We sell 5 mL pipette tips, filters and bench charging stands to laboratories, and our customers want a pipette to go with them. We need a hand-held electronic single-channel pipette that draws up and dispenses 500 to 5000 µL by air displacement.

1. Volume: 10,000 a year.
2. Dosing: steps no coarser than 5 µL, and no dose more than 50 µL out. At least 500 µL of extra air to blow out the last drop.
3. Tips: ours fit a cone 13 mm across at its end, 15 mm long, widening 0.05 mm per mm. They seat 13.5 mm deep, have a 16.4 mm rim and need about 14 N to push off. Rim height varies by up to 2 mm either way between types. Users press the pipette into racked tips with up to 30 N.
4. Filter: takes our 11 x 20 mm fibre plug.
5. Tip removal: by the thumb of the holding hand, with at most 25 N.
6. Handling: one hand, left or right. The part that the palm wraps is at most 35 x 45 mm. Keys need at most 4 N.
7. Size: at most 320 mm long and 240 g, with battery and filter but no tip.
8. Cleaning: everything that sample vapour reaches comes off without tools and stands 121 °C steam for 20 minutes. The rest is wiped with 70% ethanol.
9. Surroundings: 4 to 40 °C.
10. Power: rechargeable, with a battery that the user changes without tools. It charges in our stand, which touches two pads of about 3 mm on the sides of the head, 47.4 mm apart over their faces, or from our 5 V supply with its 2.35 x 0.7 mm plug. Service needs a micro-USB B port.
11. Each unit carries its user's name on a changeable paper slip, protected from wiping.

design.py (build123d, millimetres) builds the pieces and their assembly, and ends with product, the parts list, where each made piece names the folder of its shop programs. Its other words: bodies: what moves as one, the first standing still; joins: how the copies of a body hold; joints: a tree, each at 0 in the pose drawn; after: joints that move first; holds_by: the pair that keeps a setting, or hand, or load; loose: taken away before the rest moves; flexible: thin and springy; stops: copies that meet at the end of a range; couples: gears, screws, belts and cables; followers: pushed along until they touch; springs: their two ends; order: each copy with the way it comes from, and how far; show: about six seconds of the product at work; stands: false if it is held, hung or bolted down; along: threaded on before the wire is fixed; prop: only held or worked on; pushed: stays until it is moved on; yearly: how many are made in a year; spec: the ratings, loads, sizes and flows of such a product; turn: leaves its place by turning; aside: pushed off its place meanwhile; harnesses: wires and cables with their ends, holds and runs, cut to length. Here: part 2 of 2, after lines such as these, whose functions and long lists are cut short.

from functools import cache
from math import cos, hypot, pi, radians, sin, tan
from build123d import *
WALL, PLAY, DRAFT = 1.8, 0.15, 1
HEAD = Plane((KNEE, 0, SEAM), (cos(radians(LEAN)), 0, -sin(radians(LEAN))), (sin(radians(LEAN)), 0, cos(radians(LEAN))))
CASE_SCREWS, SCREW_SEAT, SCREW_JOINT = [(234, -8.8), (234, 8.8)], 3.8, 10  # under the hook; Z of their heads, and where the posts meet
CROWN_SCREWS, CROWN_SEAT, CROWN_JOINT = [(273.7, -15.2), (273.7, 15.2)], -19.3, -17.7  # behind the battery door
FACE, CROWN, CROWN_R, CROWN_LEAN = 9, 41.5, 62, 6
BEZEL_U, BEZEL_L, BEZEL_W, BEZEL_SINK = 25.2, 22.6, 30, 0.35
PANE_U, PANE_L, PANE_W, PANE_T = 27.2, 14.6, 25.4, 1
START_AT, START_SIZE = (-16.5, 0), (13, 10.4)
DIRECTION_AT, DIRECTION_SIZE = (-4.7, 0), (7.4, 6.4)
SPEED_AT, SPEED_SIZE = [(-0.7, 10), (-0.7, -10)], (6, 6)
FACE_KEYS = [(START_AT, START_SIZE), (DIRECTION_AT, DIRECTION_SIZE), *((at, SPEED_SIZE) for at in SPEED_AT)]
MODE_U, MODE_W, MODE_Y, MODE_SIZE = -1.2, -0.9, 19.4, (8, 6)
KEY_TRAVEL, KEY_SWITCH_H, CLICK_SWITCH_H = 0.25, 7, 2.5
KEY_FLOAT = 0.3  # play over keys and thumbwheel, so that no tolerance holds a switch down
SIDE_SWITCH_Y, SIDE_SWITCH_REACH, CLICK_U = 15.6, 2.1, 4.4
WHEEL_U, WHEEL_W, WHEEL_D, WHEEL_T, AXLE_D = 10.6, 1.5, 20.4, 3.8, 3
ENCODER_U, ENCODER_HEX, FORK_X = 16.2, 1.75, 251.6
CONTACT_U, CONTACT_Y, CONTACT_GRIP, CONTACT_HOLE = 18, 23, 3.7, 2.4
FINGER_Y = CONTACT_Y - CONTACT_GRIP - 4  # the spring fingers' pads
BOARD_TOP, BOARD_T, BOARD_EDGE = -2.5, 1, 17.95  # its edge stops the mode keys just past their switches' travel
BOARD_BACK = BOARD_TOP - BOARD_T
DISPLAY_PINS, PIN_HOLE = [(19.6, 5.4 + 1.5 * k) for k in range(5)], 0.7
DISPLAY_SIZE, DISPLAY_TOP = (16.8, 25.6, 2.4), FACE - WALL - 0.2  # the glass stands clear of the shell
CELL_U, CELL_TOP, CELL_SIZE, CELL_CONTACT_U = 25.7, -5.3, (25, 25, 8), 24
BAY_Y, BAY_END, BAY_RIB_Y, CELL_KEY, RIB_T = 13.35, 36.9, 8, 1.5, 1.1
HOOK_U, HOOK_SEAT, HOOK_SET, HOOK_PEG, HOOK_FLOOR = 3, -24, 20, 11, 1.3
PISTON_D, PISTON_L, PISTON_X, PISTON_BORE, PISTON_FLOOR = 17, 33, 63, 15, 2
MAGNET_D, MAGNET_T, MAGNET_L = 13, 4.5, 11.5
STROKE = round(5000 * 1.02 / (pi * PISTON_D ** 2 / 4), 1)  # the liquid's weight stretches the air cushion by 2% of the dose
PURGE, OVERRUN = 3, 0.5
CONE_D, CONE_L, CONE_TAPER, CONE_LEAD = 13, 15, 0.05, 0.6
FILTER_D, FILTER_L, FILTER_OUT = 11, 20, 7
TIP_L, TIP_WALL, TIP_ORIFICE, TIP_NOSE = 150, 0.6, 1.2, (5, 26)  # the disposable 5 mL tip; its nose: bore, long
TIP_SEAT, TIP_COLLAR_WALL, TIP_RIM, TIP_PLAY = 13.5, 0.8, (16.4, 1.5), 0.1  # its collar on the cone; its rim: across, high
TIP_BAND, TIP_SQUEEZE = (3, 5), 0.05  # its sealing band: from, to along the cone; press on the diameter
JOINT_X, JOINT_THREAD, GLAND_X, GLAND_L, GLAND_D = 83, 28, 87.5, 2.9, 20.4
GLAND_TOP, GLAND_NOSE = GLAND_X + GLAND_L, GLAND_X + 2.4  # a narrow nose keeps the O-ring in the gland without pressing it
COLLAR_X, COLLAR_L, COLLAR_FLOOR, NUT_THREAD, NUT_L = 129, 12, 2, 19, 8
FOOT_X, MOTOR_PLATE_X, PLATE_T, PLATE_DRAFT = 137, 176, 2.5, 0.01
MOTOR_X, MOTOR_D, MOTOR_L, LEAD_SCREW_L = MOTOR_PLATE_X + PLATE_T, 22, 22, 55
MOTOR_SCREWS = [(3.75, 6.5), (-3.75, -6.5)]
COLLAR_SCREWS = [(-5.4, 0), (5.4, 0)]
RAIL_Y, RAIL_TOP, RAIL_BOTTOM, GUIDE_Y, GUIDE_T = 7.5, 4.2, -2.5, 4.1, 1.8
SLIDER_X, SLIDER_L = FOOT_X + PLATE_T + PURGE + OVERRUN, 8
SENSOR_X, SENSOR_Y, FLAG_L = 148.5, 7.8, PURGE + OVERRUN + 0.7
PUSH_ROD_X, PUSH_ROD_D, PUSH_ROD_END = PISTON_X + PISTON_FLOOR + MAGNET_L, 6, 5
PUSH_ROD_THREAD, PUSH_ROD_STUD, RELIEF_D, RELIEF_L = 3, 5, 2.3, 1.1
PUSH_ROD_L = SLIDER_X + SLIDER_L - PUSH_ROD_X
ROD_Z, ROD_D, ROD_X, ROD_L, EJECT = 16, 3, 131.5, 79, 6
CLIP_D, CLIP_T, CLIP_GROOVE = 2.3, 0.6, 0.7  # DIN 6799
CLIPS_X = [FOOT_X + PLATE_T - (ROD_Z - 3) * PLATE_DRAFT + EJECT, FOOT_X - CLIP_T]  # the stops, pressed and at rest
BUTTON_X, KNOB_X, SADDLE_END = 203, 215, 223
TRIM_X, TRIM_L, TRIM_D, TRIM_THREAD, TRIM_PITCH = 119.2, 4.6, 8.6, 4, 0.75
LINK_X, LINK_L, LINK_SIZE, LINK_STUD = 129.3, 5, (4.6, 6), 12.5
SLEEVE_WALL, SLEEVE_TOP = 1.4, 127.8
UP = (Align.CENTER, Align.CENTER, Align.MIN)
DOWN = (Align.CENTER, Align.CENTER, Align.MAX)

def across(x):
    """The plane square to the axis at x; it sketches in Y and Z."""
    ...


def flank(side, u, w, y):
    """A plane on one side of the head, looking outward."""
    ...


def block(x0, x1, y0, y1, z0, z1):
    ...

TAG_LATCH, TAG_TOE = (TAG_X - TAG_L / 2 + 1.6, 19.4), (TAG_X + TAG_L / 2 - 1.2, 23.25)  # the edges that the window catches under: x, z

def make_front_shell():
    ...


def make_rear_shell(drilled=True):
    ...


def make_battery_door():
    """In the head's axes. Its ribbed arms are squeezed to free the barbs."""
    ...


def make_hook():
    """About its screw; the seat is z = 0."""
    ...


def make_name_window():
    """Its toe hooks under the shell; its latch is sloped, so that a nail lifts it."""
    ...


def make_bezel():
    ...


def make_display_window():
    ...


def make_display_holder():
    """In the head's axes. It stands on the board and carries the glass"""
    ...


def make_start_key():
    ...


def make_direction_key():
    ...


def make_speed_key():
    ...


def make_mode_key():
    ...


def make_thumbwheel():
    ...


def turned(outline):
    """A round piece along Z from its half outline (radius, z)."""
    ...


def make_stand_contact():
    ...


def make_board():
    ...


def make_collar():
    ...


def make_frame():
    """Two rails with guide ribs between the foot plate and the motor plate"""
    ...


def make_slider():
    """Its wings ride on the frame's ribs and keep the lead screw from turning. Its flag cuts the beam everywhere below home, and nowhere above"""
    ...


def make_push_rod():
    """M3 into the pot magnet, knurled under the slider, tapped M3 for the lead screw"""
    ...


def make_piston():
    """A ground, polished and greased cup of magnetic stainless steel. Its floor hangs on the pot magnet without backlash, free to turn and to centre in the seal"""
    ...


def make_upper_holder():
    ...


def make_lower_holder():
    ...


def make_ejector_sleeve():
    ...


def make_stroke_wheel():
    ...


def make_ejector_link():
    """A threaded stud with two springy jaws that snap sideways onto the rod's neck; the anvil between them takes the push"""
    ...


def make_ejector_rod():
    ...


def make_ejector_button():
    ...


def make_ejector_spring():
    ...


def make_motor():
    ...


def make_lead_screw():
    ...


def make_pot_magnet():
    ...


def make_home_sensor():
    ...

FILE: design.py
def make_display():
    """In the head's axes."""
    with BuildPart() as display:
        with Locations((PANE_U, 0, DISPLAY_TOP)):
            Box(*DISPLAY_SIZE, align=DOWN)
        with Locations([(u, y, BOARD_BACK - 0.6) for u, y in DISPLAY_PINS]):
            Cylinder(0.25, 9.2, align=UP)
    return display.part


def switch(length, width, high):
    with BuildPart() as case:
        Box(length, width, high, align=UP)
        with Locations((0, 0, high)):
            Cylinder(1.05, 1.2, align=DOWN, mode=Mode.SUBTRACT)
    return case.part


def make_key_switch():
    return switch(4.5, 4.5, 3)


def make_key_plunger():
    return turned([(0, 1.8 + KEY_TRAVEL), (1, 1.8 + KEY_TRAVEL), (1, KEY_SWITCH_H), (0, KEY_SWITCH_H)])


def make_click_switch():
    return switch(3.2, 4.2, 1.9)


def make_click_plunger():
    return turned([(0, 0.7 + KEY_TRAVEL), (1, 0.7 + KEY_TRAVEL), (1, CLICK_SWITCH_H), (0, CLICK_SWITCH_H)])


def make_side_switch():
    with BuildPart() as case:
        Box(3.5, 2.9, 1.6, align=UP)
        add(block(-0.9, 0.9, 0.3, 2, 0.3, 1.4), mode=Mode.SUBTRACT)
    return case.part


def make_side_plunger():
    return Part() + block(-0.85, 0.85, 0.3 + KEY_TRAVEL, SIDE_SWITCH_REACH, 0.35, 1.35)


def make_encoder():
    with BuildPart() as encoder:
        Box(8, 2 * (WHEEL_W - BOARD_TOP), 3.2)
        Cylinder(2.25, 4, mode=Mode.SUBTRACT)
    return encoder.part


def make_encoder_rotor():
    with BuildPart() as rotor:
        with BuildSketch():
            Circle(2.2)
            RegularPolygon(ENCODER_HEX / 2, 6, major_radius=False, mode=Mode.SUBTRACT)
        extrude(amount=1.6, both=True)
    return rotor.part


def make_battery():
    with BuildPart() as battery:
        Box(*CELL_SIZE, align=DOWN)
        fillet(battery.edges().filter_by(Axis.X), 2)
        with Locations((0, BAY_RIB_Y, -CELL_SIZE[2])):  # keyway: it goes in one way only
            Box(CELL_SIZE[0], 2, CELL_KEY, align=UP, mode=Mode.SUBTRACT)
    return battery.part


def make_battery_contact():
    with BuildPart() as contact:
        Box(5, 9, 1.1, align=DOWN)
        with GridLocations(0, 3, 1, 3):
            Box(2, 1, BOARD_BACK - CELL_TOP, align=DOWN)
    return contact.part


def make_spring_finger():
    """It stands on the board; its slope wipes past the stand contact's inner end, and it is drawn 0.3 into it."""
    with BuildPart() as finger:
        with BuildSketch(Plane.YZ):
            with BuildLine():
                FilletPolyline((1.5, 0.075), (-1.4, 0.075), (-1.4, 5.4), (1.4, 5.4), (3.33, -BOARD_TOP), (2.4, 1.1), radius=0.5)
                offset(amount=0.075)
            make_face()
        extrude(amount=1, both=True)
    return finger.part


def make_o_ring():
    return Torus(9.25, 1)


def make_filter():
    with BuildPart() as plug:
        Cylinder(FILTER_D / 2, FILTER_L, align=UP)
        fillet(plug.edges().filter_by(GeomType.CIRCLE), 0.8)
    return plug.part


def on_cone(x, grow):
    """A place (radius, x) that stands off the tip cone by grow."""
    return (CONE_D + CONE_L * CONE_TAPER * (x - CONE_LEAD) / (CONE_L - CONE_LEAD)) / 2 + grow, x


def make_tip():
    """The cone's end is z = 0. The band wedges and seals on the cone, the collar steadies it, and the ejector pushes on the rim"""
    (low, high), play, press = TIP_BAND, TIP_PLAY / 2, -TIP_SQUEEZE / 2
    end, rim, shoulder = TIP_SEAT - TIP_L, TIP_RIM[0] / 2, TIP_SEAT - TIP_RIM[1]
    bore = [(TIP_ORIFICE / 2, end), (TIP_NOSE[0] / 2, end + TIP_NOSE[1]), on_cone(0, play), on_cone(low - 0.3, play), on_cone(low, press), on_cone(high, press),
            on_cone(high + 0.3, play), on_cone(TIP_SEAT - 1, play), on_cone(TIP_SEAT, 0.3)]
    skin = [(rim, TIP_SEAT), (rim, shoulder), on_cone(shoulder, play + TIP_COLLAR_WALL), on_cone(0, play + TIP_COLLAR_WALL),
            (TIP_NOSE[0] / 2 + TIP_WALL, end + TIP_NOSE[1]), (TIP_ORIFICE / 2 + TIP_WALL, end)]
    return turned((bore + skin)[::-1])


def make_clip():
    with BuildPart() as clip:
        with BuildSketch():
            Circle(3)
            Circle(CLIP_D / 2, mode=Mode.SUBTRACT)
            Rectangle(1.95, 4, align=(Align.CENTER, Align.MAX), mode=Mode.SUBTRACT)
        extrude(amount=CLIP_T)
    return clip.part


def pan_screw(d, length, head, high, point):
    with BuildPart() as screw:
        add(turned([(0, -length), (d / 2 - point / 2, -length), (d / 2, point - length), (d / 2, 0), (head / 2, 0), (head / 2, high / 2), (head / 3, high), (0, high)]))
        with Locations((0, 0, high)):
            for turn in (0, 90):
                Box(d, 0.5, 1, rotation=(0, 0, turn), align=DOWN, mode=Mode.SUBTRACT)
    return screw.part


def make_case_screw():
    return pan_screw(2.2, 13, 4.2, 1.8, 1.8)


def make_short_screw():
    return pan_screw(2.2, 6.5, 4.2, 1.8, 1.8)


def make_crown_screw():
    return pan_screw(1.8, 8, 3.4, 1.5, 1.4)


def make_wave_washer():
    return turned([(1.35, 0), (3, 0), (3, 0.5), (1.35, 0.5)])


def make_hook_screw():
    return pan_screw(2.5, 5, 5, 2.1, 0.4)


def make_motor_screw():
    with BuildPart() as screw:
        Cylinder(1.9, 2, align=UP)
        Cylinder(1, 6, align=DOWN)
        with BuildSketch(Plane.XY.offset(1)):
            RegularPolygon(0.75, 6, major_radius=False)
        extrude(amount=1, mode=Mode.SUBTRACT)
    return screw.part


def make_insert():
    return turned([(1.25, 0), (1.25, -4), (1.75, -4), (1.75, 0)])


POSE = Pos(-140, 0, CONTACT_Y + 0.7) * Rot(90, 0, 0)


def at(x, y=0.0, z=0.0):
    return [round(v, 3) for v in (POSE * Pos(x, y, z)).position]


def way(x, y=0.0, z=0.0):
    return [round(v, 6) for v in (POSE * Pos(x, y, z)).position - POSE.position]


def head_at(u, y, w):
    return at(*HEAD.from_local_coords((u, y, w)))


def head_way(u, y, w):
    return way(*(HEAD.from_local_coords((u, y, w)) - HEAD.origin))


def on_axis(x, y=0.0, z=0.0):
    return POSE * across(x).location * Pos(y, z)


def on_head(u=0.0, y=0.0, w=0.0):
    return POSE * HEAD.location * Pos(u, y, w)


if __name__ == "__main__":
    speed_key, mode_key, contact, clip = make_speed_key(), make_mode_key(), make_stand_contact(), make_clip()
    key_switch, key_plunger, side_switch, side_plunger = make_key_switch(), make_key_plunger(), make_side_switch(), make_side_plunger()
    case_screw, short_screw, motor_screw = make_case_screw(), make_short_screw(), make_motor_screw()
    crown_screw, finger = make_crown_screw(), make_spring_finger()
    side_seats = [on_head(MODE_U, side * SIDE_SWITCH_Y, BOARD_TOP) * Rot(0, 0, 90 - 90 * side) for side in (1, -1)]
    flip, upright = Rot(180, 0, 0), Plane.YZ.location
    assembly = Compound(children=[
        POSE * make_front_shell(),  # Front shell-1
        POSE * make_rear_shell(),  # Rear shell-1
        POSE * make_collar(),  # Collar-1
        POSE * make_frame(),  # Frame-1
        POSE * make_name_window(),  # Name window-1
        on_head() * make_battery_door(),  # Battery door-1
        on_head(HOOK_U, 0, HOOK_SEAT) * Rot(0, 0, -HOOK_SET) * make_hook(),  # Hook-1
        on_head(HOOK_U, 0, HOOK_SEAT - HOOK_FLOOR) * flip * make_wave_washer(),  # Wave washer-1
        on_head(HOOK_U, 0, HOOK_SEAT - HOOK_FLOOR - 0.5) * flip * make_hook_screw(),  # Hook screw-1
        on_head(HOOK_U, 0, HOOK_SEAT) * flip * make_insert(),  # Insert-1
        on_head(BEZEL_U, 0, FACE - BEZEL_SINK) * make_bezel(),  # Bezel-1
        on_head(PANE_U, 0, FACE - BEZEL_SINK) * make_display_window(),  # Display window-1
        on_head(*START_AT, FACE - WALL) * make_start_key(),  # Start key-1
        on_head(*DIRECTION_AT, FACE - WALL) * make_direction_key(),  # Direction key-1
        *[on_head(u, y, FACE - WALL) * speed_key for u, y in SPEED_AT],  # Speed key
        *[POSE * flank(side, MODE_U, MODE_W, MODE_Y).location * mode_key for side in (1, -1)],  # Mode key
        *[POSE * flank(side, CONTACT_U, 0, CONTACT_Y).location * contact for side in (1, -1)],  # Stand contact
        on_head(WHEEL_U, 0, WHEEL_W) * upright * make_thumbwheel(),  # Thumbwheel-1
        on_head(0, 0, BOARD_BACK) * make_board(),  # Board-1
        on_head() * make_display_holder(),  # Display holder-1
        on_head() * make_display(),  # Display-1
        *[on_head(CONTACT_U, side * FINGER_Y, BOARD_TOP) * Rot(0, 0, 90 - 90 * side) * finger for side in (1, -1)],  # Spring finger
        *[on_head(*place, BOARD_TOP) * key_switch for place, _ in FACE_KEYS],  # Key switch
        *[on_head(*place, BOARD_TOP) * key_plunger for place, _ in FACE_KEYS],  # Key plunger
        *[seat * side_switch for seat in side_seats],  # Side switch
        *[seat * side_plunger for seat in side_seats],  # Side plunger
        on_head(CLICK_U, 0, BOARD_TOP) * make_click_switch(),  # Click switch-1
        on_head(CLICK_U, 0, BOARD_TOP) * make_click_plunger(),  # Click plunger-1
        on_head(ENCODER_U, 0, WHEEL_W) * upright * make_encoder(),  # Encoder-1
        on_head(ENCODER_U, 0, WHEEL_W) * upright * make_encoder_rotor(),  # Encoder rotor-1
        on_head(CELL_CONTACT_U, 0, BOARD_BACK) * make_battery_contact(),  # Battery contact-1
        on_head(CELL_U, 0, CELL_TOP) * make_battery(),  # Battery-1
        on_axis(MOTOR_X) * make_motor(),  # Motor-1
        on_axis(SLIDER_X + SLIDER_L) * make_lead_screw(),  # Lead screw-1
        on_axis(SLIDER_X) * make_slider(),  # Slider-1
        on_axis(PUSH_ROD_X) * make_push_rod(),  # Push rod-1
        POSE * Pos(SENSOR_X, 0, RAIL_TOP) * make_home_sensor(),  # Home sensor-1
        on_axis(PISTON_X) * make_piston(),  # Piston-1
        on_axis(PISTON_X + PISTON_FLOOR) * make_pot_magnet(),  # Pot magnet-1
        on_axis((GLAND_X + GLAND_NOSE) / 2) * make_o_ring(),  # O-ring-1
        POSE * make_upper_holder(),  # Upper holder-1
        POSE * make_lower_holder(),  # Lower holder-1
        on_axis(-FILTER_OUT) * make_filter(),  # Filter-1
        on_axis(0) * make_tip(),  # Tip-1
        POSE * make_ejector_button(),  # Ejector button-1
        on_axis(ROD_X, 0, ROD_Z) * make_ejector_rod(),  # Ejector rod-1
        on_axis(MOTOR_X, 0, ROD_Z) * make_ejector_spring(),  # Ejector spring-1
        *[on_axis(x, 0, ROD_Z) * clip for x in CLIPS_X],  # Clip
        on_axis(LINK_X, 0, ROD_Z) * make_ejector_link(),  # Ejector link-1
        on_axis(TRIM_X, 0, ROD_Z) * make_stroke_wheel(),  # Stroke wheel-1
        POSE * make_ejector_sleeve(),  # Ejector sleeve-1
        *[POSE * Pos(x, y, SCREW_SEAT) * flip * case_screw for x, y in CASE_SCREWS],  # Case screw
        *[POSE * Pos(x, y, CROWN_SEAT) * flip * crown_screw for x, y in CROWN_SCREWS],  # Crown screw
        *[on_axis(COLLAR_X, y, z) * flip * short_screw for y, z in COLLAR_SCREWS],  # Short screw
        *[POSE * Pos(SENSOR_X, side * SENSOR_Y, RAIL_TOP + 1.2) * short_screw for side in (1, -1)],  # Short screw
        *[on_axis(MOTOR_PLATE_X + abs(z) * PLATE_DRAFT, y, z) * flip * motor_screw for y, z in MOTOR_SCREWS],  # Motor screw
    ])


def made(name, material, finish, **more):
    return {name: {"folder": name.lower().replace(" ", "_"), "material": material, "finish": finish, **more}}


def thread(male, d, pitch, start, end, axis=(0, 0, 1)):
    return {"male": male, "d": d, "pitch": pitch, "from": [start * a for a in axis], "to": [end * a for a in axis]}


def put(copies, source, travel):
    return {"put": copies.split(", "), "from": source, "travel": travel}


BLACK, WHITE, PURPLE, HOLDER_WHITE = "#1f2024 plastic", "white plastic", "#9a68b4 plastic", "#d5dae8 plastic"
TIPWARD, HEADWARD, FRONTWARD, REARWARD = way(-1), way(1), way(0, 0, 1), way(0, 0, -1)
OUT_OF_FACE, INTO_FACE, UP_FACE = head_way(0, 0, 1), head_way(0, 0, -1), head_way(1, 0, 0)
ACTUATOR = "linear stepper motor 22 mm, non-captive self-locking lead screw, 0.02 mm a step, 35 N, 80 ohm 0.115 A a phase, 12 V 2 W, with leads"
KEY_SWITCH, SIDE_SWITCH, CLICK_SWITCH = (f"tactile switch {kind}" for kind in ("4.5 x 4.5 x 7, 2.6 N", "3.5 x 2.9 side push, 2.6 N", "4.2 x 3.2 x 2.5, 1.6 N"))
ENCODER = "hollow-shaft rotary encoder, 12 detents, 8 N mm"
CLICK, TRIM = 1.2, COLLAR_X - SLEEVE_TOP  # the thumbwheel's tilt; the sleeve's adjustment each way
EJECTOR = ["Ejector button-1", "Ejector rod-1", "Clip-1", "Clip-2"]
TIP_FIT = ["Tip-1", "Lower holder-1"]
TIP_GAP, TIP_WEDGE, TIP_OFF = CONE_L - TIP_SEAT, TIP_SQUEEZE / CONE_TAPER, 40  # travels: the sleeve meets the tip; the taper lets go; the filter can be drawn
WHEEL_TOP = head_at(WHEEL_U, 0, WHEEL_W + WHEEL_D / 2)
KEYS = [  # joint, key, plunger, switch, where the thumb presses, which way
    *((name, cap, f"Key plunger-{k + 1}", f"Key switch-{k + 1}", head_at(*FACE_KEYS[k][0], FACE + 1.4), INTO_FACE)
      for k, (name, cap) in enumerate([("start", "Start key-1"), ("direction", "Direction key-1"), ("slower", "Speed key-1"), ("faster", "Speed key-2")])),
    *((name, f"Mode key-{k}", f"Side plunger-{k}", f"Side switch-{k}", head_at(MODE_U, side * (MODE_Y + 2.8), MODE_W), way(0, -side))
      for name, k, side in (("left mode", 1, 1), ("right mode", 2, -1)))]

product = {
    "name": "Electronic single-channel pipette 500-5000 uL",
    "yearly": 10000,
    "stands": False,
    "pieces": {
        **made("Front shell", "PC-ABS", BLACK),
        **made("Rear shell", "PC-ABS", BLACK),
        **made("Battery door", "PC-ABS", BLACK),
        **made("Hook", "PC-ABS", BLACK),
        **made("Collar", "PA6-GF30", BLACK, threads=[thread(True, NUT_THREAD, 1, COLLAR_X - NUT_L, COLLAR_X, (1, 0, 0))]),
        **made("Frame", "PA6-GF30", BLACK),
        **made("Name window", "PC", "clear"),
        **made("Display window", "PC", "clear"),
        **made("Display holder", "PC-ABS", BLACK),
        **made("Bezel", "PC-ABS", PURPLE),
        **made("Start key", "PC-ABS", PURPLE),
        **made("Direction key", "PC-ABS", WHITE),
        **made("Speed key", "PC-ABS", WHITE),
        **made("Mode key", "PC-ABS", WHITE),
        **made("Thumbwheel", "acetal (POM)", "#c4c4cc plastic"),
        **made("Stand contact", "brass C360", "gold"),
        **made("Board", "FR4", "green"),
        **made("Slider", "acetal (POM)", BLACK),
        **made("Push rod", "stainless steel 303", "stainless steel", threads=[thread(True, PUSH_ROD_THREAD, 0.5, -PUSH_ROD_STUD, -RELIEF_L), thread(False, PUSH_ROD_THREAD, 0.5, PUSH_ROD_L, PUSH_ROD_L - 6.5)]),
        **made("Piston", "stainless steel 430", "stainless steel"),
        **made("Upper holder", "PVDF", HOLDER_WHITE, threads=[thread(False, NUT_THREAD, 1, COLLAR_X, COLLAR_X - NUT_L - 0.5, (1, 0, 0)),
                                                              thread(False, JOINT_THREAD, 1, JOINT_X, GLAND_TOP, (1, 0, 0))]),
        **made("Lower holder", "PVDF", HOLDER_WHITE, threads=[thread(True, JOINT_THREAD, 1, GLAND_TOP - 0.9, JOINT_X, (1, 0, 0))]),
        **made("Ejector button", "acetal (POM)", BLACK),
        **made("Ejector rod", "stainless steel 303", "stainless steel"),
        **made("Ejector spring", "stainless steel 304", "stainless steel"),
        **made("Ejector link", "PVDF", "grey plastic", threads=[thread(True, TRIM_THREAD, TRIM_PITCH, -LINK_STUD, -3)]),
        **made("Stroke wheel", "PVDF", WHITE, threads=[thread(False, TRIM_THREAD, TRIM_PITCH, TRIM_L, 0)]),
        **made("Ejector sleeve", "PP", "#d2d5cc plastic"),
        "Motor": {"bought": ACTUATOR, "finish": "steel", "material": "steel", "grams": 38,
                  "threads": [{"male": False, "d": 2, "pitch": 0.4, "from": [y, z, 0], "to": [y, z, 4.5]} for y, z in MOTOR_SCREWS]},
        "Lead screw": {"bought": ACTUATOR, "finish": "stainless steel", "material": "stainless steel 303", "grams": 4, "threads": [thread(True, 3, 0.5, 0, -5)]},
        "Pot magnet": {"bought": "NdFeB pot magnet 13 x 4.5 with M3 bush, 60 N", "finish": "zinc steel", "material": "steel", "grams": 5,
                       "threads": [thread(False, PUSH_ROD_THREAD, 0.5, MAGNET_L, MAGNET_L - 6)]},
        "Home sensor": {"bought": "slotted optical switch 3 V, 3 mm gap, with leads", "finish": BLACK, "material": "PC", "grams": 1},
        "Display": {"bought": "reflective chip-on-glass LCD 96 x 48, I2C, 3 V, pinned", "finish": "#7d8a76 plastic", "material": "glass", "grams": 3},
        **{name: {"bought": unit, "finish": BLACK, "material": "PA6"} for name, unit in (
            ("Key switch", KEY_SWITCH), ("Key plunger", KEY_SWITCH), ("Side switch", SIDE_SWITCH), ("Side plunger", SIDE_SWITCH),
            ("Click switch", CLICK_SWITCH), ("Click plunger", CLICK_SWITCH), ("Encoder", ENCODER), ("Encoder rotor", ENCODER))},
        "Battery": {"bought": "lithium-ion battery block 3.7 V 400 mAh with protection, thermistor and keyway", "finish": "dark grey plastic", "material": "PC", "grams": 10},
        "Battery contact": {"bought": "spring battery connector, 3 ways, 3 mm pitch, 2 A", "finish": "gold", "material": "phosphor bronze", "grams": 0.2},  # three sprung fingers in a plastic base, drawn pressed
        "Spring finger": {"bought": "SMD spring finger, side contact, gold plated, 1 N, 2 A", "finish": "gold", "material": "phosphor bronze", "grams": 0.05, "flexible": True},
        "O-ring": {"bought": "ORING 16.5x2", "material": "rubber EPDM"},  # fitted with a film of silicone grease
        "Filter": {"bought": "fibre filter plug for 5 mL pipettes", "finish": "#e9e5d2 plastic", "material": "felt", "grams": 0.3},
        "Tip": {"bought": "5 mL pipette tip", "finish": "clear", "material": "PP medical", "grams": 2.8, "prop": True},
        "Clip": {"bought": "DIN6799 2.3"},
        "Case screw": {"bought": "TAPPING 2.2x13"},
        "Crown screw": {"bought": "TAPPING 1.8x8"},
        "Short screw": {"bought": "TAPPING 2.2x6.5"},
        "Motor screw": {"bought": "ISO4762 M2x6"},
        "Hook screw": {"bought": "ISO7045 M2.5x5"},
        "Wave washer": {"bought": "wave spring washer 2.7 x 6, free height 1.1, 120 N at 0.5", "finish": "stainless steel", "material": "stainless spring steel 301", "grams": 0.05},
        "Insert": {"bought": "INSERT M2.5x4"},
    },
    "bodies": {
        "handle": ["Front shell-1"],  # holders, battery door and name window come off by hand but have no joints
        "piston": ["Piston-1", "Pot magnet-1", "Push rod-1", "Slider-1", "Lead screw-1"],
        "ejector": [*EJECTOR, "Ejector link-1"],
        "sleeve": ["Ejector sleeve-1"],
        "stroke wheel": ["Stroke wheel-1"],
        "encoder": ["Encoder rotor-1"],
        "thumbwheel": ["Thumbwheel-1"],
        "click switch": ["Click plunger-1"],
        "hook": ["Hook-1"],
        "filter": ["Filter-1"],
        "tip": ["Tip-1"],
        **{f"{name} key": [cap] for name, cap, *_ in KEYS},
        **{f"{name} switch": [plunger] for name, _, plunger, *_ in KEYS},
    },
    "joins": [
        *([copy, "Front shell-1", "glue"] for copy in ("Bezel-1", "Display window-1")), ["Display-1", "Display holder-1", "glue"],  # double-sided tape
        ["Lead screw-1", "Push rod-1", "glue"], ["Pot magnet-1", "Push rod-1", "glue"], ["Motor screw-1", "Motor-1", "glue"], ["Motor screw-2", "Motor-1", "glue"],  # thread lock
        ["Piston-1", "Pot magnet-1", "magnet"], ["Display holder-1", "Board-1", "press"],
        ["Name window-1", "Front shell-1", "snap"], ["Battery door-1", "Rear shell-1", "snap"],
        ["Insert-1", "Rear shell-1", "press"],  # knurled and set hot
        ["Push rod-1", "Slider-1", "press"], ["Ejector rod-1", "Ejector button-1", "press"],
        ["Ejector link-1", "Ejector rod-1", "snap"],  # twists off with the sleeve while the button is held down
        ["Clip-1", "Ejector rod-1", "snap"], ["Clip-2", "Ejector rod-1", "snap"],
        *([copy, "Board-1", "solder"] for copy in ("Display-1", "Encoder-1", "Click switch-1", "Battery contact-1", "Spring finger-1", "Spring finger-2", *(k[3] for k in KEYS))),
    ],
    "joints": [
        # The motor's rotor turns a nut on the lead screw; only the screw's travel is a joint
        {"name": "piston", "type": "slide", "on": "handle", "moves": "piston", "at": at(FOOT_X), "axis": HEADWARD, "range": [-PURGE - OVERRUN, STROKE + OVERRUN], "holds_by": ["Lead screw-1", "Motor-1"]},
        {"name": "eject", "type": "slide", "on": "handle", "moves": "ejector", "at": at(MOTOR_PLATE_X, 0, ROD_Z), "axis": TIPWARD, "range": [0, EJECT]},
        {"name": "sleeve", "type": "slide", "on": "ejector", "moves": "sleeve", "at": at(TRIM_X, 0, ROD_Z), "axis": HEADWARD, "range": [-TRIM, TRIM]},
        {"name": "stroke wheel", "type": "hinge", "on": "sleeve", "moves": "stroke wheel", "at": at(TRIM_X, 0, ROD_Z), "axis": HEADWARD,
         "range": [-360 * TRIM / TRIM_PITCH, 360 * TRIM / TRIM_PITCH]},
        {"name": "wheel", "type": "hinge", "on": "handle", "moves": "encoder", "at": head_at(ENCODER_U, 0, WHEEL_W), "axis": UP_FACE, "holds_by": ["Encoder rotor-1", "Encoder-1"]},
        # The axle rocks in the encoder about an axis that stays still while the wheel turns
        {"name": "click", "type": "hinge", "on": "encoder", "moves": "thumbwheel", "at": head_at(ENCODER_U, 0, WHEEL_W), "axis": way(0, -1), "range": [0, CLICK]},
        {"name": "click switch", "type": "slide", "on": "handle", "moves": "click switch", "at": head_at(CLICK_U, 0, -1), "axis": INTO_FACE, "range": [0, KEY_TRAVEL]},
        # The hook is set with its screw loosened, then clamped to the shell; the screw has no joint
        {"name": "hook", "type": "hinge", "on": "handle", "moves": "hook", "at": head_at(HOOK_U, 0, HOOK_SEAT), "axis": OUT_OF_FACE, "range": [0, 2 * HOOK_SET], "holds_by": ["Hook-1", "Rear shell-1"]},
        {"name": "filter", "type": "slide", "on": "handle", "moves": "filter", "at": at(0), "axis": TIPWARD, "range": [0, 16], "after": {"tip": TIP_OFF}, "loose": True, "holds_by": ["Filter-1", "Lower holder-1"]},
        {"name": "tip", "type": "slide", "on": "handle", "moves": "tip", "at": at(0), "axis": TIPWARD, "range": [0, TIP_OFF], "loose": True, "holds_by": TIP_FIT},
        *({"name": name + tail, "type": "slide", "on": "handle", "moves": name + (tail or " key"), "at": place, "axis": axis, "range": [0 if tail else -KEY_FLOAT, KEY_TRAVEL]}
          for name, _, _, _, place, axis in KEYS for tail in ("", " switch")),
    ],
    "stops": [
        *({"joint": "piston", "at": end, "between": ["Slider-1", "Frame-1"]} for end in (-PURGE - OVERRUN, STROKE + OVERRUN)),
        {"joint": "eject", "at": 0, "between": ["Clip-2", "Frame-1"]}, {"joint": "eject", "at": EJECT, "between": ["Clip-1", "Frame-1"]},
        *({"joint": "hook", "at": end, "between": ["Hook-1", "Rear shell-1"]} for end in (0, 2 * HOOK_SET)),
    ],
    "followers": [
        {"joint": "tip", "between": ["Tip-1", "Ejector sleeve-1"], "pushed": True},
        {"joint": "click switch", "between": ["Click plunger-1", "Thumbwheel-1"], "toward": -1},
        *({"joint": f"{name} switch", "between": [plunger, cap], "toward": -1} for name, cap, plunger, *_ in KEYS),
    ],
    "couples": [{"follows": "sleeve", "drive": "stroke wheel", "ratio": TRIM_PITCH / 360, "between": ["Ejector link-1", "Stroke wheel-1"]}],
    "springs": [{"copy": "Ejector spring-1", "from": ["handle", at(MOTOR_X, 0, ROD_Z)], "to": ["ejector", at(BUTTON_X, 0, ROD_Z)]}],
    "order": [
        {"group": "drive", "steps": [
            {"put": ["Frame-1"]}, put("Slider-1", FRONTWARD, 25), put("Push rod-1", TIPWARD, 25), put("Motor-1, Lead screw-1", HEADWARD, 36),
            put("Motor screw-1, Motor screw-2", TIPWARD, 8), put("Home sensor-1", FRONTWARD, 20), put("Short screw-3, Short screw-4", FRONTWARD, 22),
            put("Ejector rod-1", HEADWARD, 50), put("Clip-1, Clip-2", FRONTWARD, 8), put("Ejector spring-1", HEADWARD, 32),
            put("Ejector button-1", HEADWARD, 10)]},
        {"group": "wheel", "steps": [{"put": ["Encoder-1", "Encoder rotor-1"]}, put("Thumbwheel-1", head_way(-1, 0, 0), 5)]},
        {"group": "board", "steps": [
            {"put": ["Board-1"]}, *(put(f"{case}, {plunger}", OUT_OF_FACE, 10) for _, _, plunger, case, *_ in KEYS),
            put("Click switch-1, Click plunger-1", OUT_OF_FACE, 10), put("Battery contact-1", INTO_FACE, 5), put("@wheel", OUT_OF_FACE, 20),
            put("Spring finger-1, Spring finger-2", OUT_OF_FACE, 10), put("Display holder-1", OUT_OF_FACE, 12), put("Display-1", OUT_OF_FACE, 15)]},
        {"group": "back", "steps": [{"put": ["Rear shell-1"]}, put("Insert-1", INTO_FACE, 10)]},
        {"group": "sleeve", "steps": [{"put": ["Ejector sleeve-1"]}, put("Stroke wheel-1", FRONTWARD, 12), put("Ejector link-1", HEADWARD, 14)]},
        {"put": ["Front shell-1"]}, put("Bezel-1", OUT_OF_FACE, 5), put("Display window-1", OUT_OF_FACE, 5),
        {"put": ["Name window-1"], "turn": {"at": at(TAG_TOE[0] + 1, 0, TAG_TOE[1] + 1.2), "axis": way(0, 1), "angle": 8}, "path": [way(-0.6), way(0, 0, 8)]},  # toe first
        put("Start key-1, Speed key-1, Speed key-2", INTO_FACE, 30), put("Direction key-1", INTO_FACE, 30), put("Mode key-1, Mode key-2", REARWARD, 15),
        put("Stand contact-1, Stand contact-2", INTO_FACE, 10), put("@board", INTO_FACE, 40), put("@drive", REARWARD, 45), put("@back", REARWARD, 35),
        put("Case screw-1, Case screw-2", REARWARD, 40), put("Crown screw-1, Crown screw-2", REARWARD, 25), put("Collar-1", TIPWARD, 80), put("Short screw-1, Short screw-2", TIPWARD, 75),
        put("Hook-1", INTO_FACE, 12), put("Wave washer-1", INTO_FACE, 30), put("Hook screw-1", INTO_FACE, 30), put("Pot magnet-1", TIPWARD, 10), put("Piston-1", TIPWARD, 35),
        put("Upper holder-1", TIPWARD, 70), put("O-ring-1", TIPWARD, 30), put("Lower holder-1", TIPWARD, 30),
        # The sleeve is slid over the holders, tilted to pass their bulge, and twisted onto the rod while the button is held down
        {**put("@sleeve", TIPWARD, 130), "turn": {"at": at(0), "axis": HEADWARD, "angle": 20}, "aside": {copy: way(-EJECT) for copy in EJECTOR}},
        put("Filter-1", TIPWARD, 16), put("Battery-1", UP_FACE, 30), put("Battery door-1", UP_FACE, 25), put("Tip-1", TIPWARD, TIP_OFF),
    ],
    "show": [
        {"move": {"wheel": 360}, "seconds": 0.8}, {"move": {"click": CLICK}, "seconds": 0.15}, {"move": {"click": 0}, "seconds": 0.15},
        {"move": {"start": KEY_TRAVEL}, "seconds": 0.2}, {"move": {"start": 0, "piston": STROKE}, "seconds": 1.5},
        {"move": {"start": KEY_TRAVEL}, "seconds": 0.2}, {"move": {"piston": -PURGE}, "seconds": 1.5}, {"move": {"start": 0, "piston": 0}, "seconds": 0.4},
        {"move": {"eject": TIP_GAP}, "seconds": 0.3}, {"move": {"eject": EJECT, "tip": TIP_OFF}, "seconds": 0.5}, {"move": {"eject": 0}, "seconds": 0.6},
    ],
    "harnesses": [
        {"name": "Drive", "after": "@drive",
         "ends": {"board": {"board": "Board-1", "ref": "J7"},
                  "motor": {"on": "Motor-1", "by": "lead", "at": at(MOTOR_X + MOTOR_L, 0, 7.5), "out": HEADWARD, "row": way(0, 1), "pitch": 1},
                  "sensor": {"on": "Home sensor-1", "by": "lead", "at": at(SENSOR_X + 2.1, 3.5, RAIL_TOP + 5), "out": HEADWARD, "row": way(0, 1), "pitch": 1}},
         "holds": {"tape": {"by": "tape", "on": "Motor-1", "at": at(MOTOR_X + MOTOR_L / 2, 7.6, 9.2), "along": HEADWARD, "after": "Short screw-4"},
                   "fork": {"at": at(216, 1, 8.5), "along": HEADWARD}},
         "runs": [["board", 24, "fork", 17, "motor"], ["fork", 31, "tape", 41, at(MOTOR_PLATE_X + 1, 7.3, 11.8), at(169, 5.6, 11), "sensor"]],
         "wires": [*([net, f"board.{k}", f"motor.{k}", f"AWG30 {colour}", 0.115] for k, (net, colour) in enumerate((("A1", "red"), ("A2", "blue"), ("B2", "green"), ("B1", "yellow")), 1)),
                   *([net, f"board.{k + 4}", f"sensor.{k}", f"AWG30 {colour}", 0.01] for k, (net, colour) in enumerate((("EMITTER", "orange"), ("HOME", "white"), ("GND", "black")), 1))]},
    ],

    "spec": {
        "size": [291, None, None], "grams": 210, "volts": 5, "watts": 2,  # size and mass without the tip
        # Only the disposable tip holds liquid; these meet its vapour or splashes and are autoclaved. The filter is thrown away
        "wetted": ["Lower holder-1", "Upper holder-1", "Piston-1", "O-ring-1", "Ejector sleeve-1", "Stroke wheel-1", "Ejector link-1"],
        "meets": ["water", "ethanol", "autoclave"], "range_c": [4, 40],
        "work": [{"drive": "piston", "by": "motor", "out": "piston", "travel": STROKE + PURGE, "newtons": 10, "rated": 35},
                 {"drive": "eject", "by": "finger", "out": "eject", "travel": EJECT, "newtons": 14}],
        "loads": [{"on": "Lower holder-1", "newtons": 30, "way": HEADWARD, "at": at(CONE_L / 2)}, {"joint": "eject", "newtons": 25}],
        "acts": [
            {"act": "fit filter", "joint": "filter", "from": 16, "to": 0, "grip": "Filter-1", "at": at(-FILTER_OUT), "hold": "Front shell-1",
             "by": [["Filter-1", "Lower holder-1"]], "curve": [[16, 0], [12, 0.2], [6, 1.2], [0, 2.5]], "source": "worked"},
            {"act": "tip on", "joint": "tip", "from": TIP_OFF, "to": 0, "grip": "Tip-1", "at": at(TIP_SEAT / 2), "hold": "Front shell-1",
             "by": [TIP_FIT], "curve": [[TIP_OFF, 0], [TIP_WEDGE, 0], [0, 20]], "source": "worked"},
            *({"act": "key press", "joint": name, "from": 0, "to": KEY_TRAVEL, "grip": cap, "at": place, "hold": "Front shell-1", "by": [case],
               "curve": [[0, 0], [0.15, 2.6], [0.2, 1.5], [KEY_TRAVEL, 2.6]], "source": "usual switch rating"} for name, cap, _, case, place, _ in (KEYS[4], KEYS[2], KEYS[1], KEYS[0])),
            {"act": "knob detent", "joint": "wheel", "from": 0, "to": 30, "grip": "Thumbwheel-1", "at": WHEEL_TOP, "hold": "Front shell-1",
             "by": ["Encoder-1"], "curve": [[0, 1], [8, 8], [15, 1], [22, -5], [30, 1]], "source": "usual encoder rating"},
            {"act": "key press", "joint": "click", "from": 0, "to": CLICK, "grip": "Thumbwheel-1", "at": WHEEL_TOP, "hold": "Front shell-1",
             "by": ["Click switch-1"], "curve": [[0, 0], [0.7, 3.4], [0.9, 2], [CLICK, 3.4]], "source": "worked"},
            {"act": "tip eject", "joint": "eject", "from": 0, "to": EJECT, "grip": "Ejector button-1", "at": at(KNOB_X + 5.3, 0, 29), "hold": "Front shell-1",
             "by": ["Ejector spring-1", TIP_FIT], "curve": [[0, 3.5], [TIP_GAP, 4.3], [TIP_GAP + 0.1, 18], [TIP_GAP + TIP_WEDGE, 4.9], [EJECT, 6.9]], "source": "worked"},
        ],
    },
}
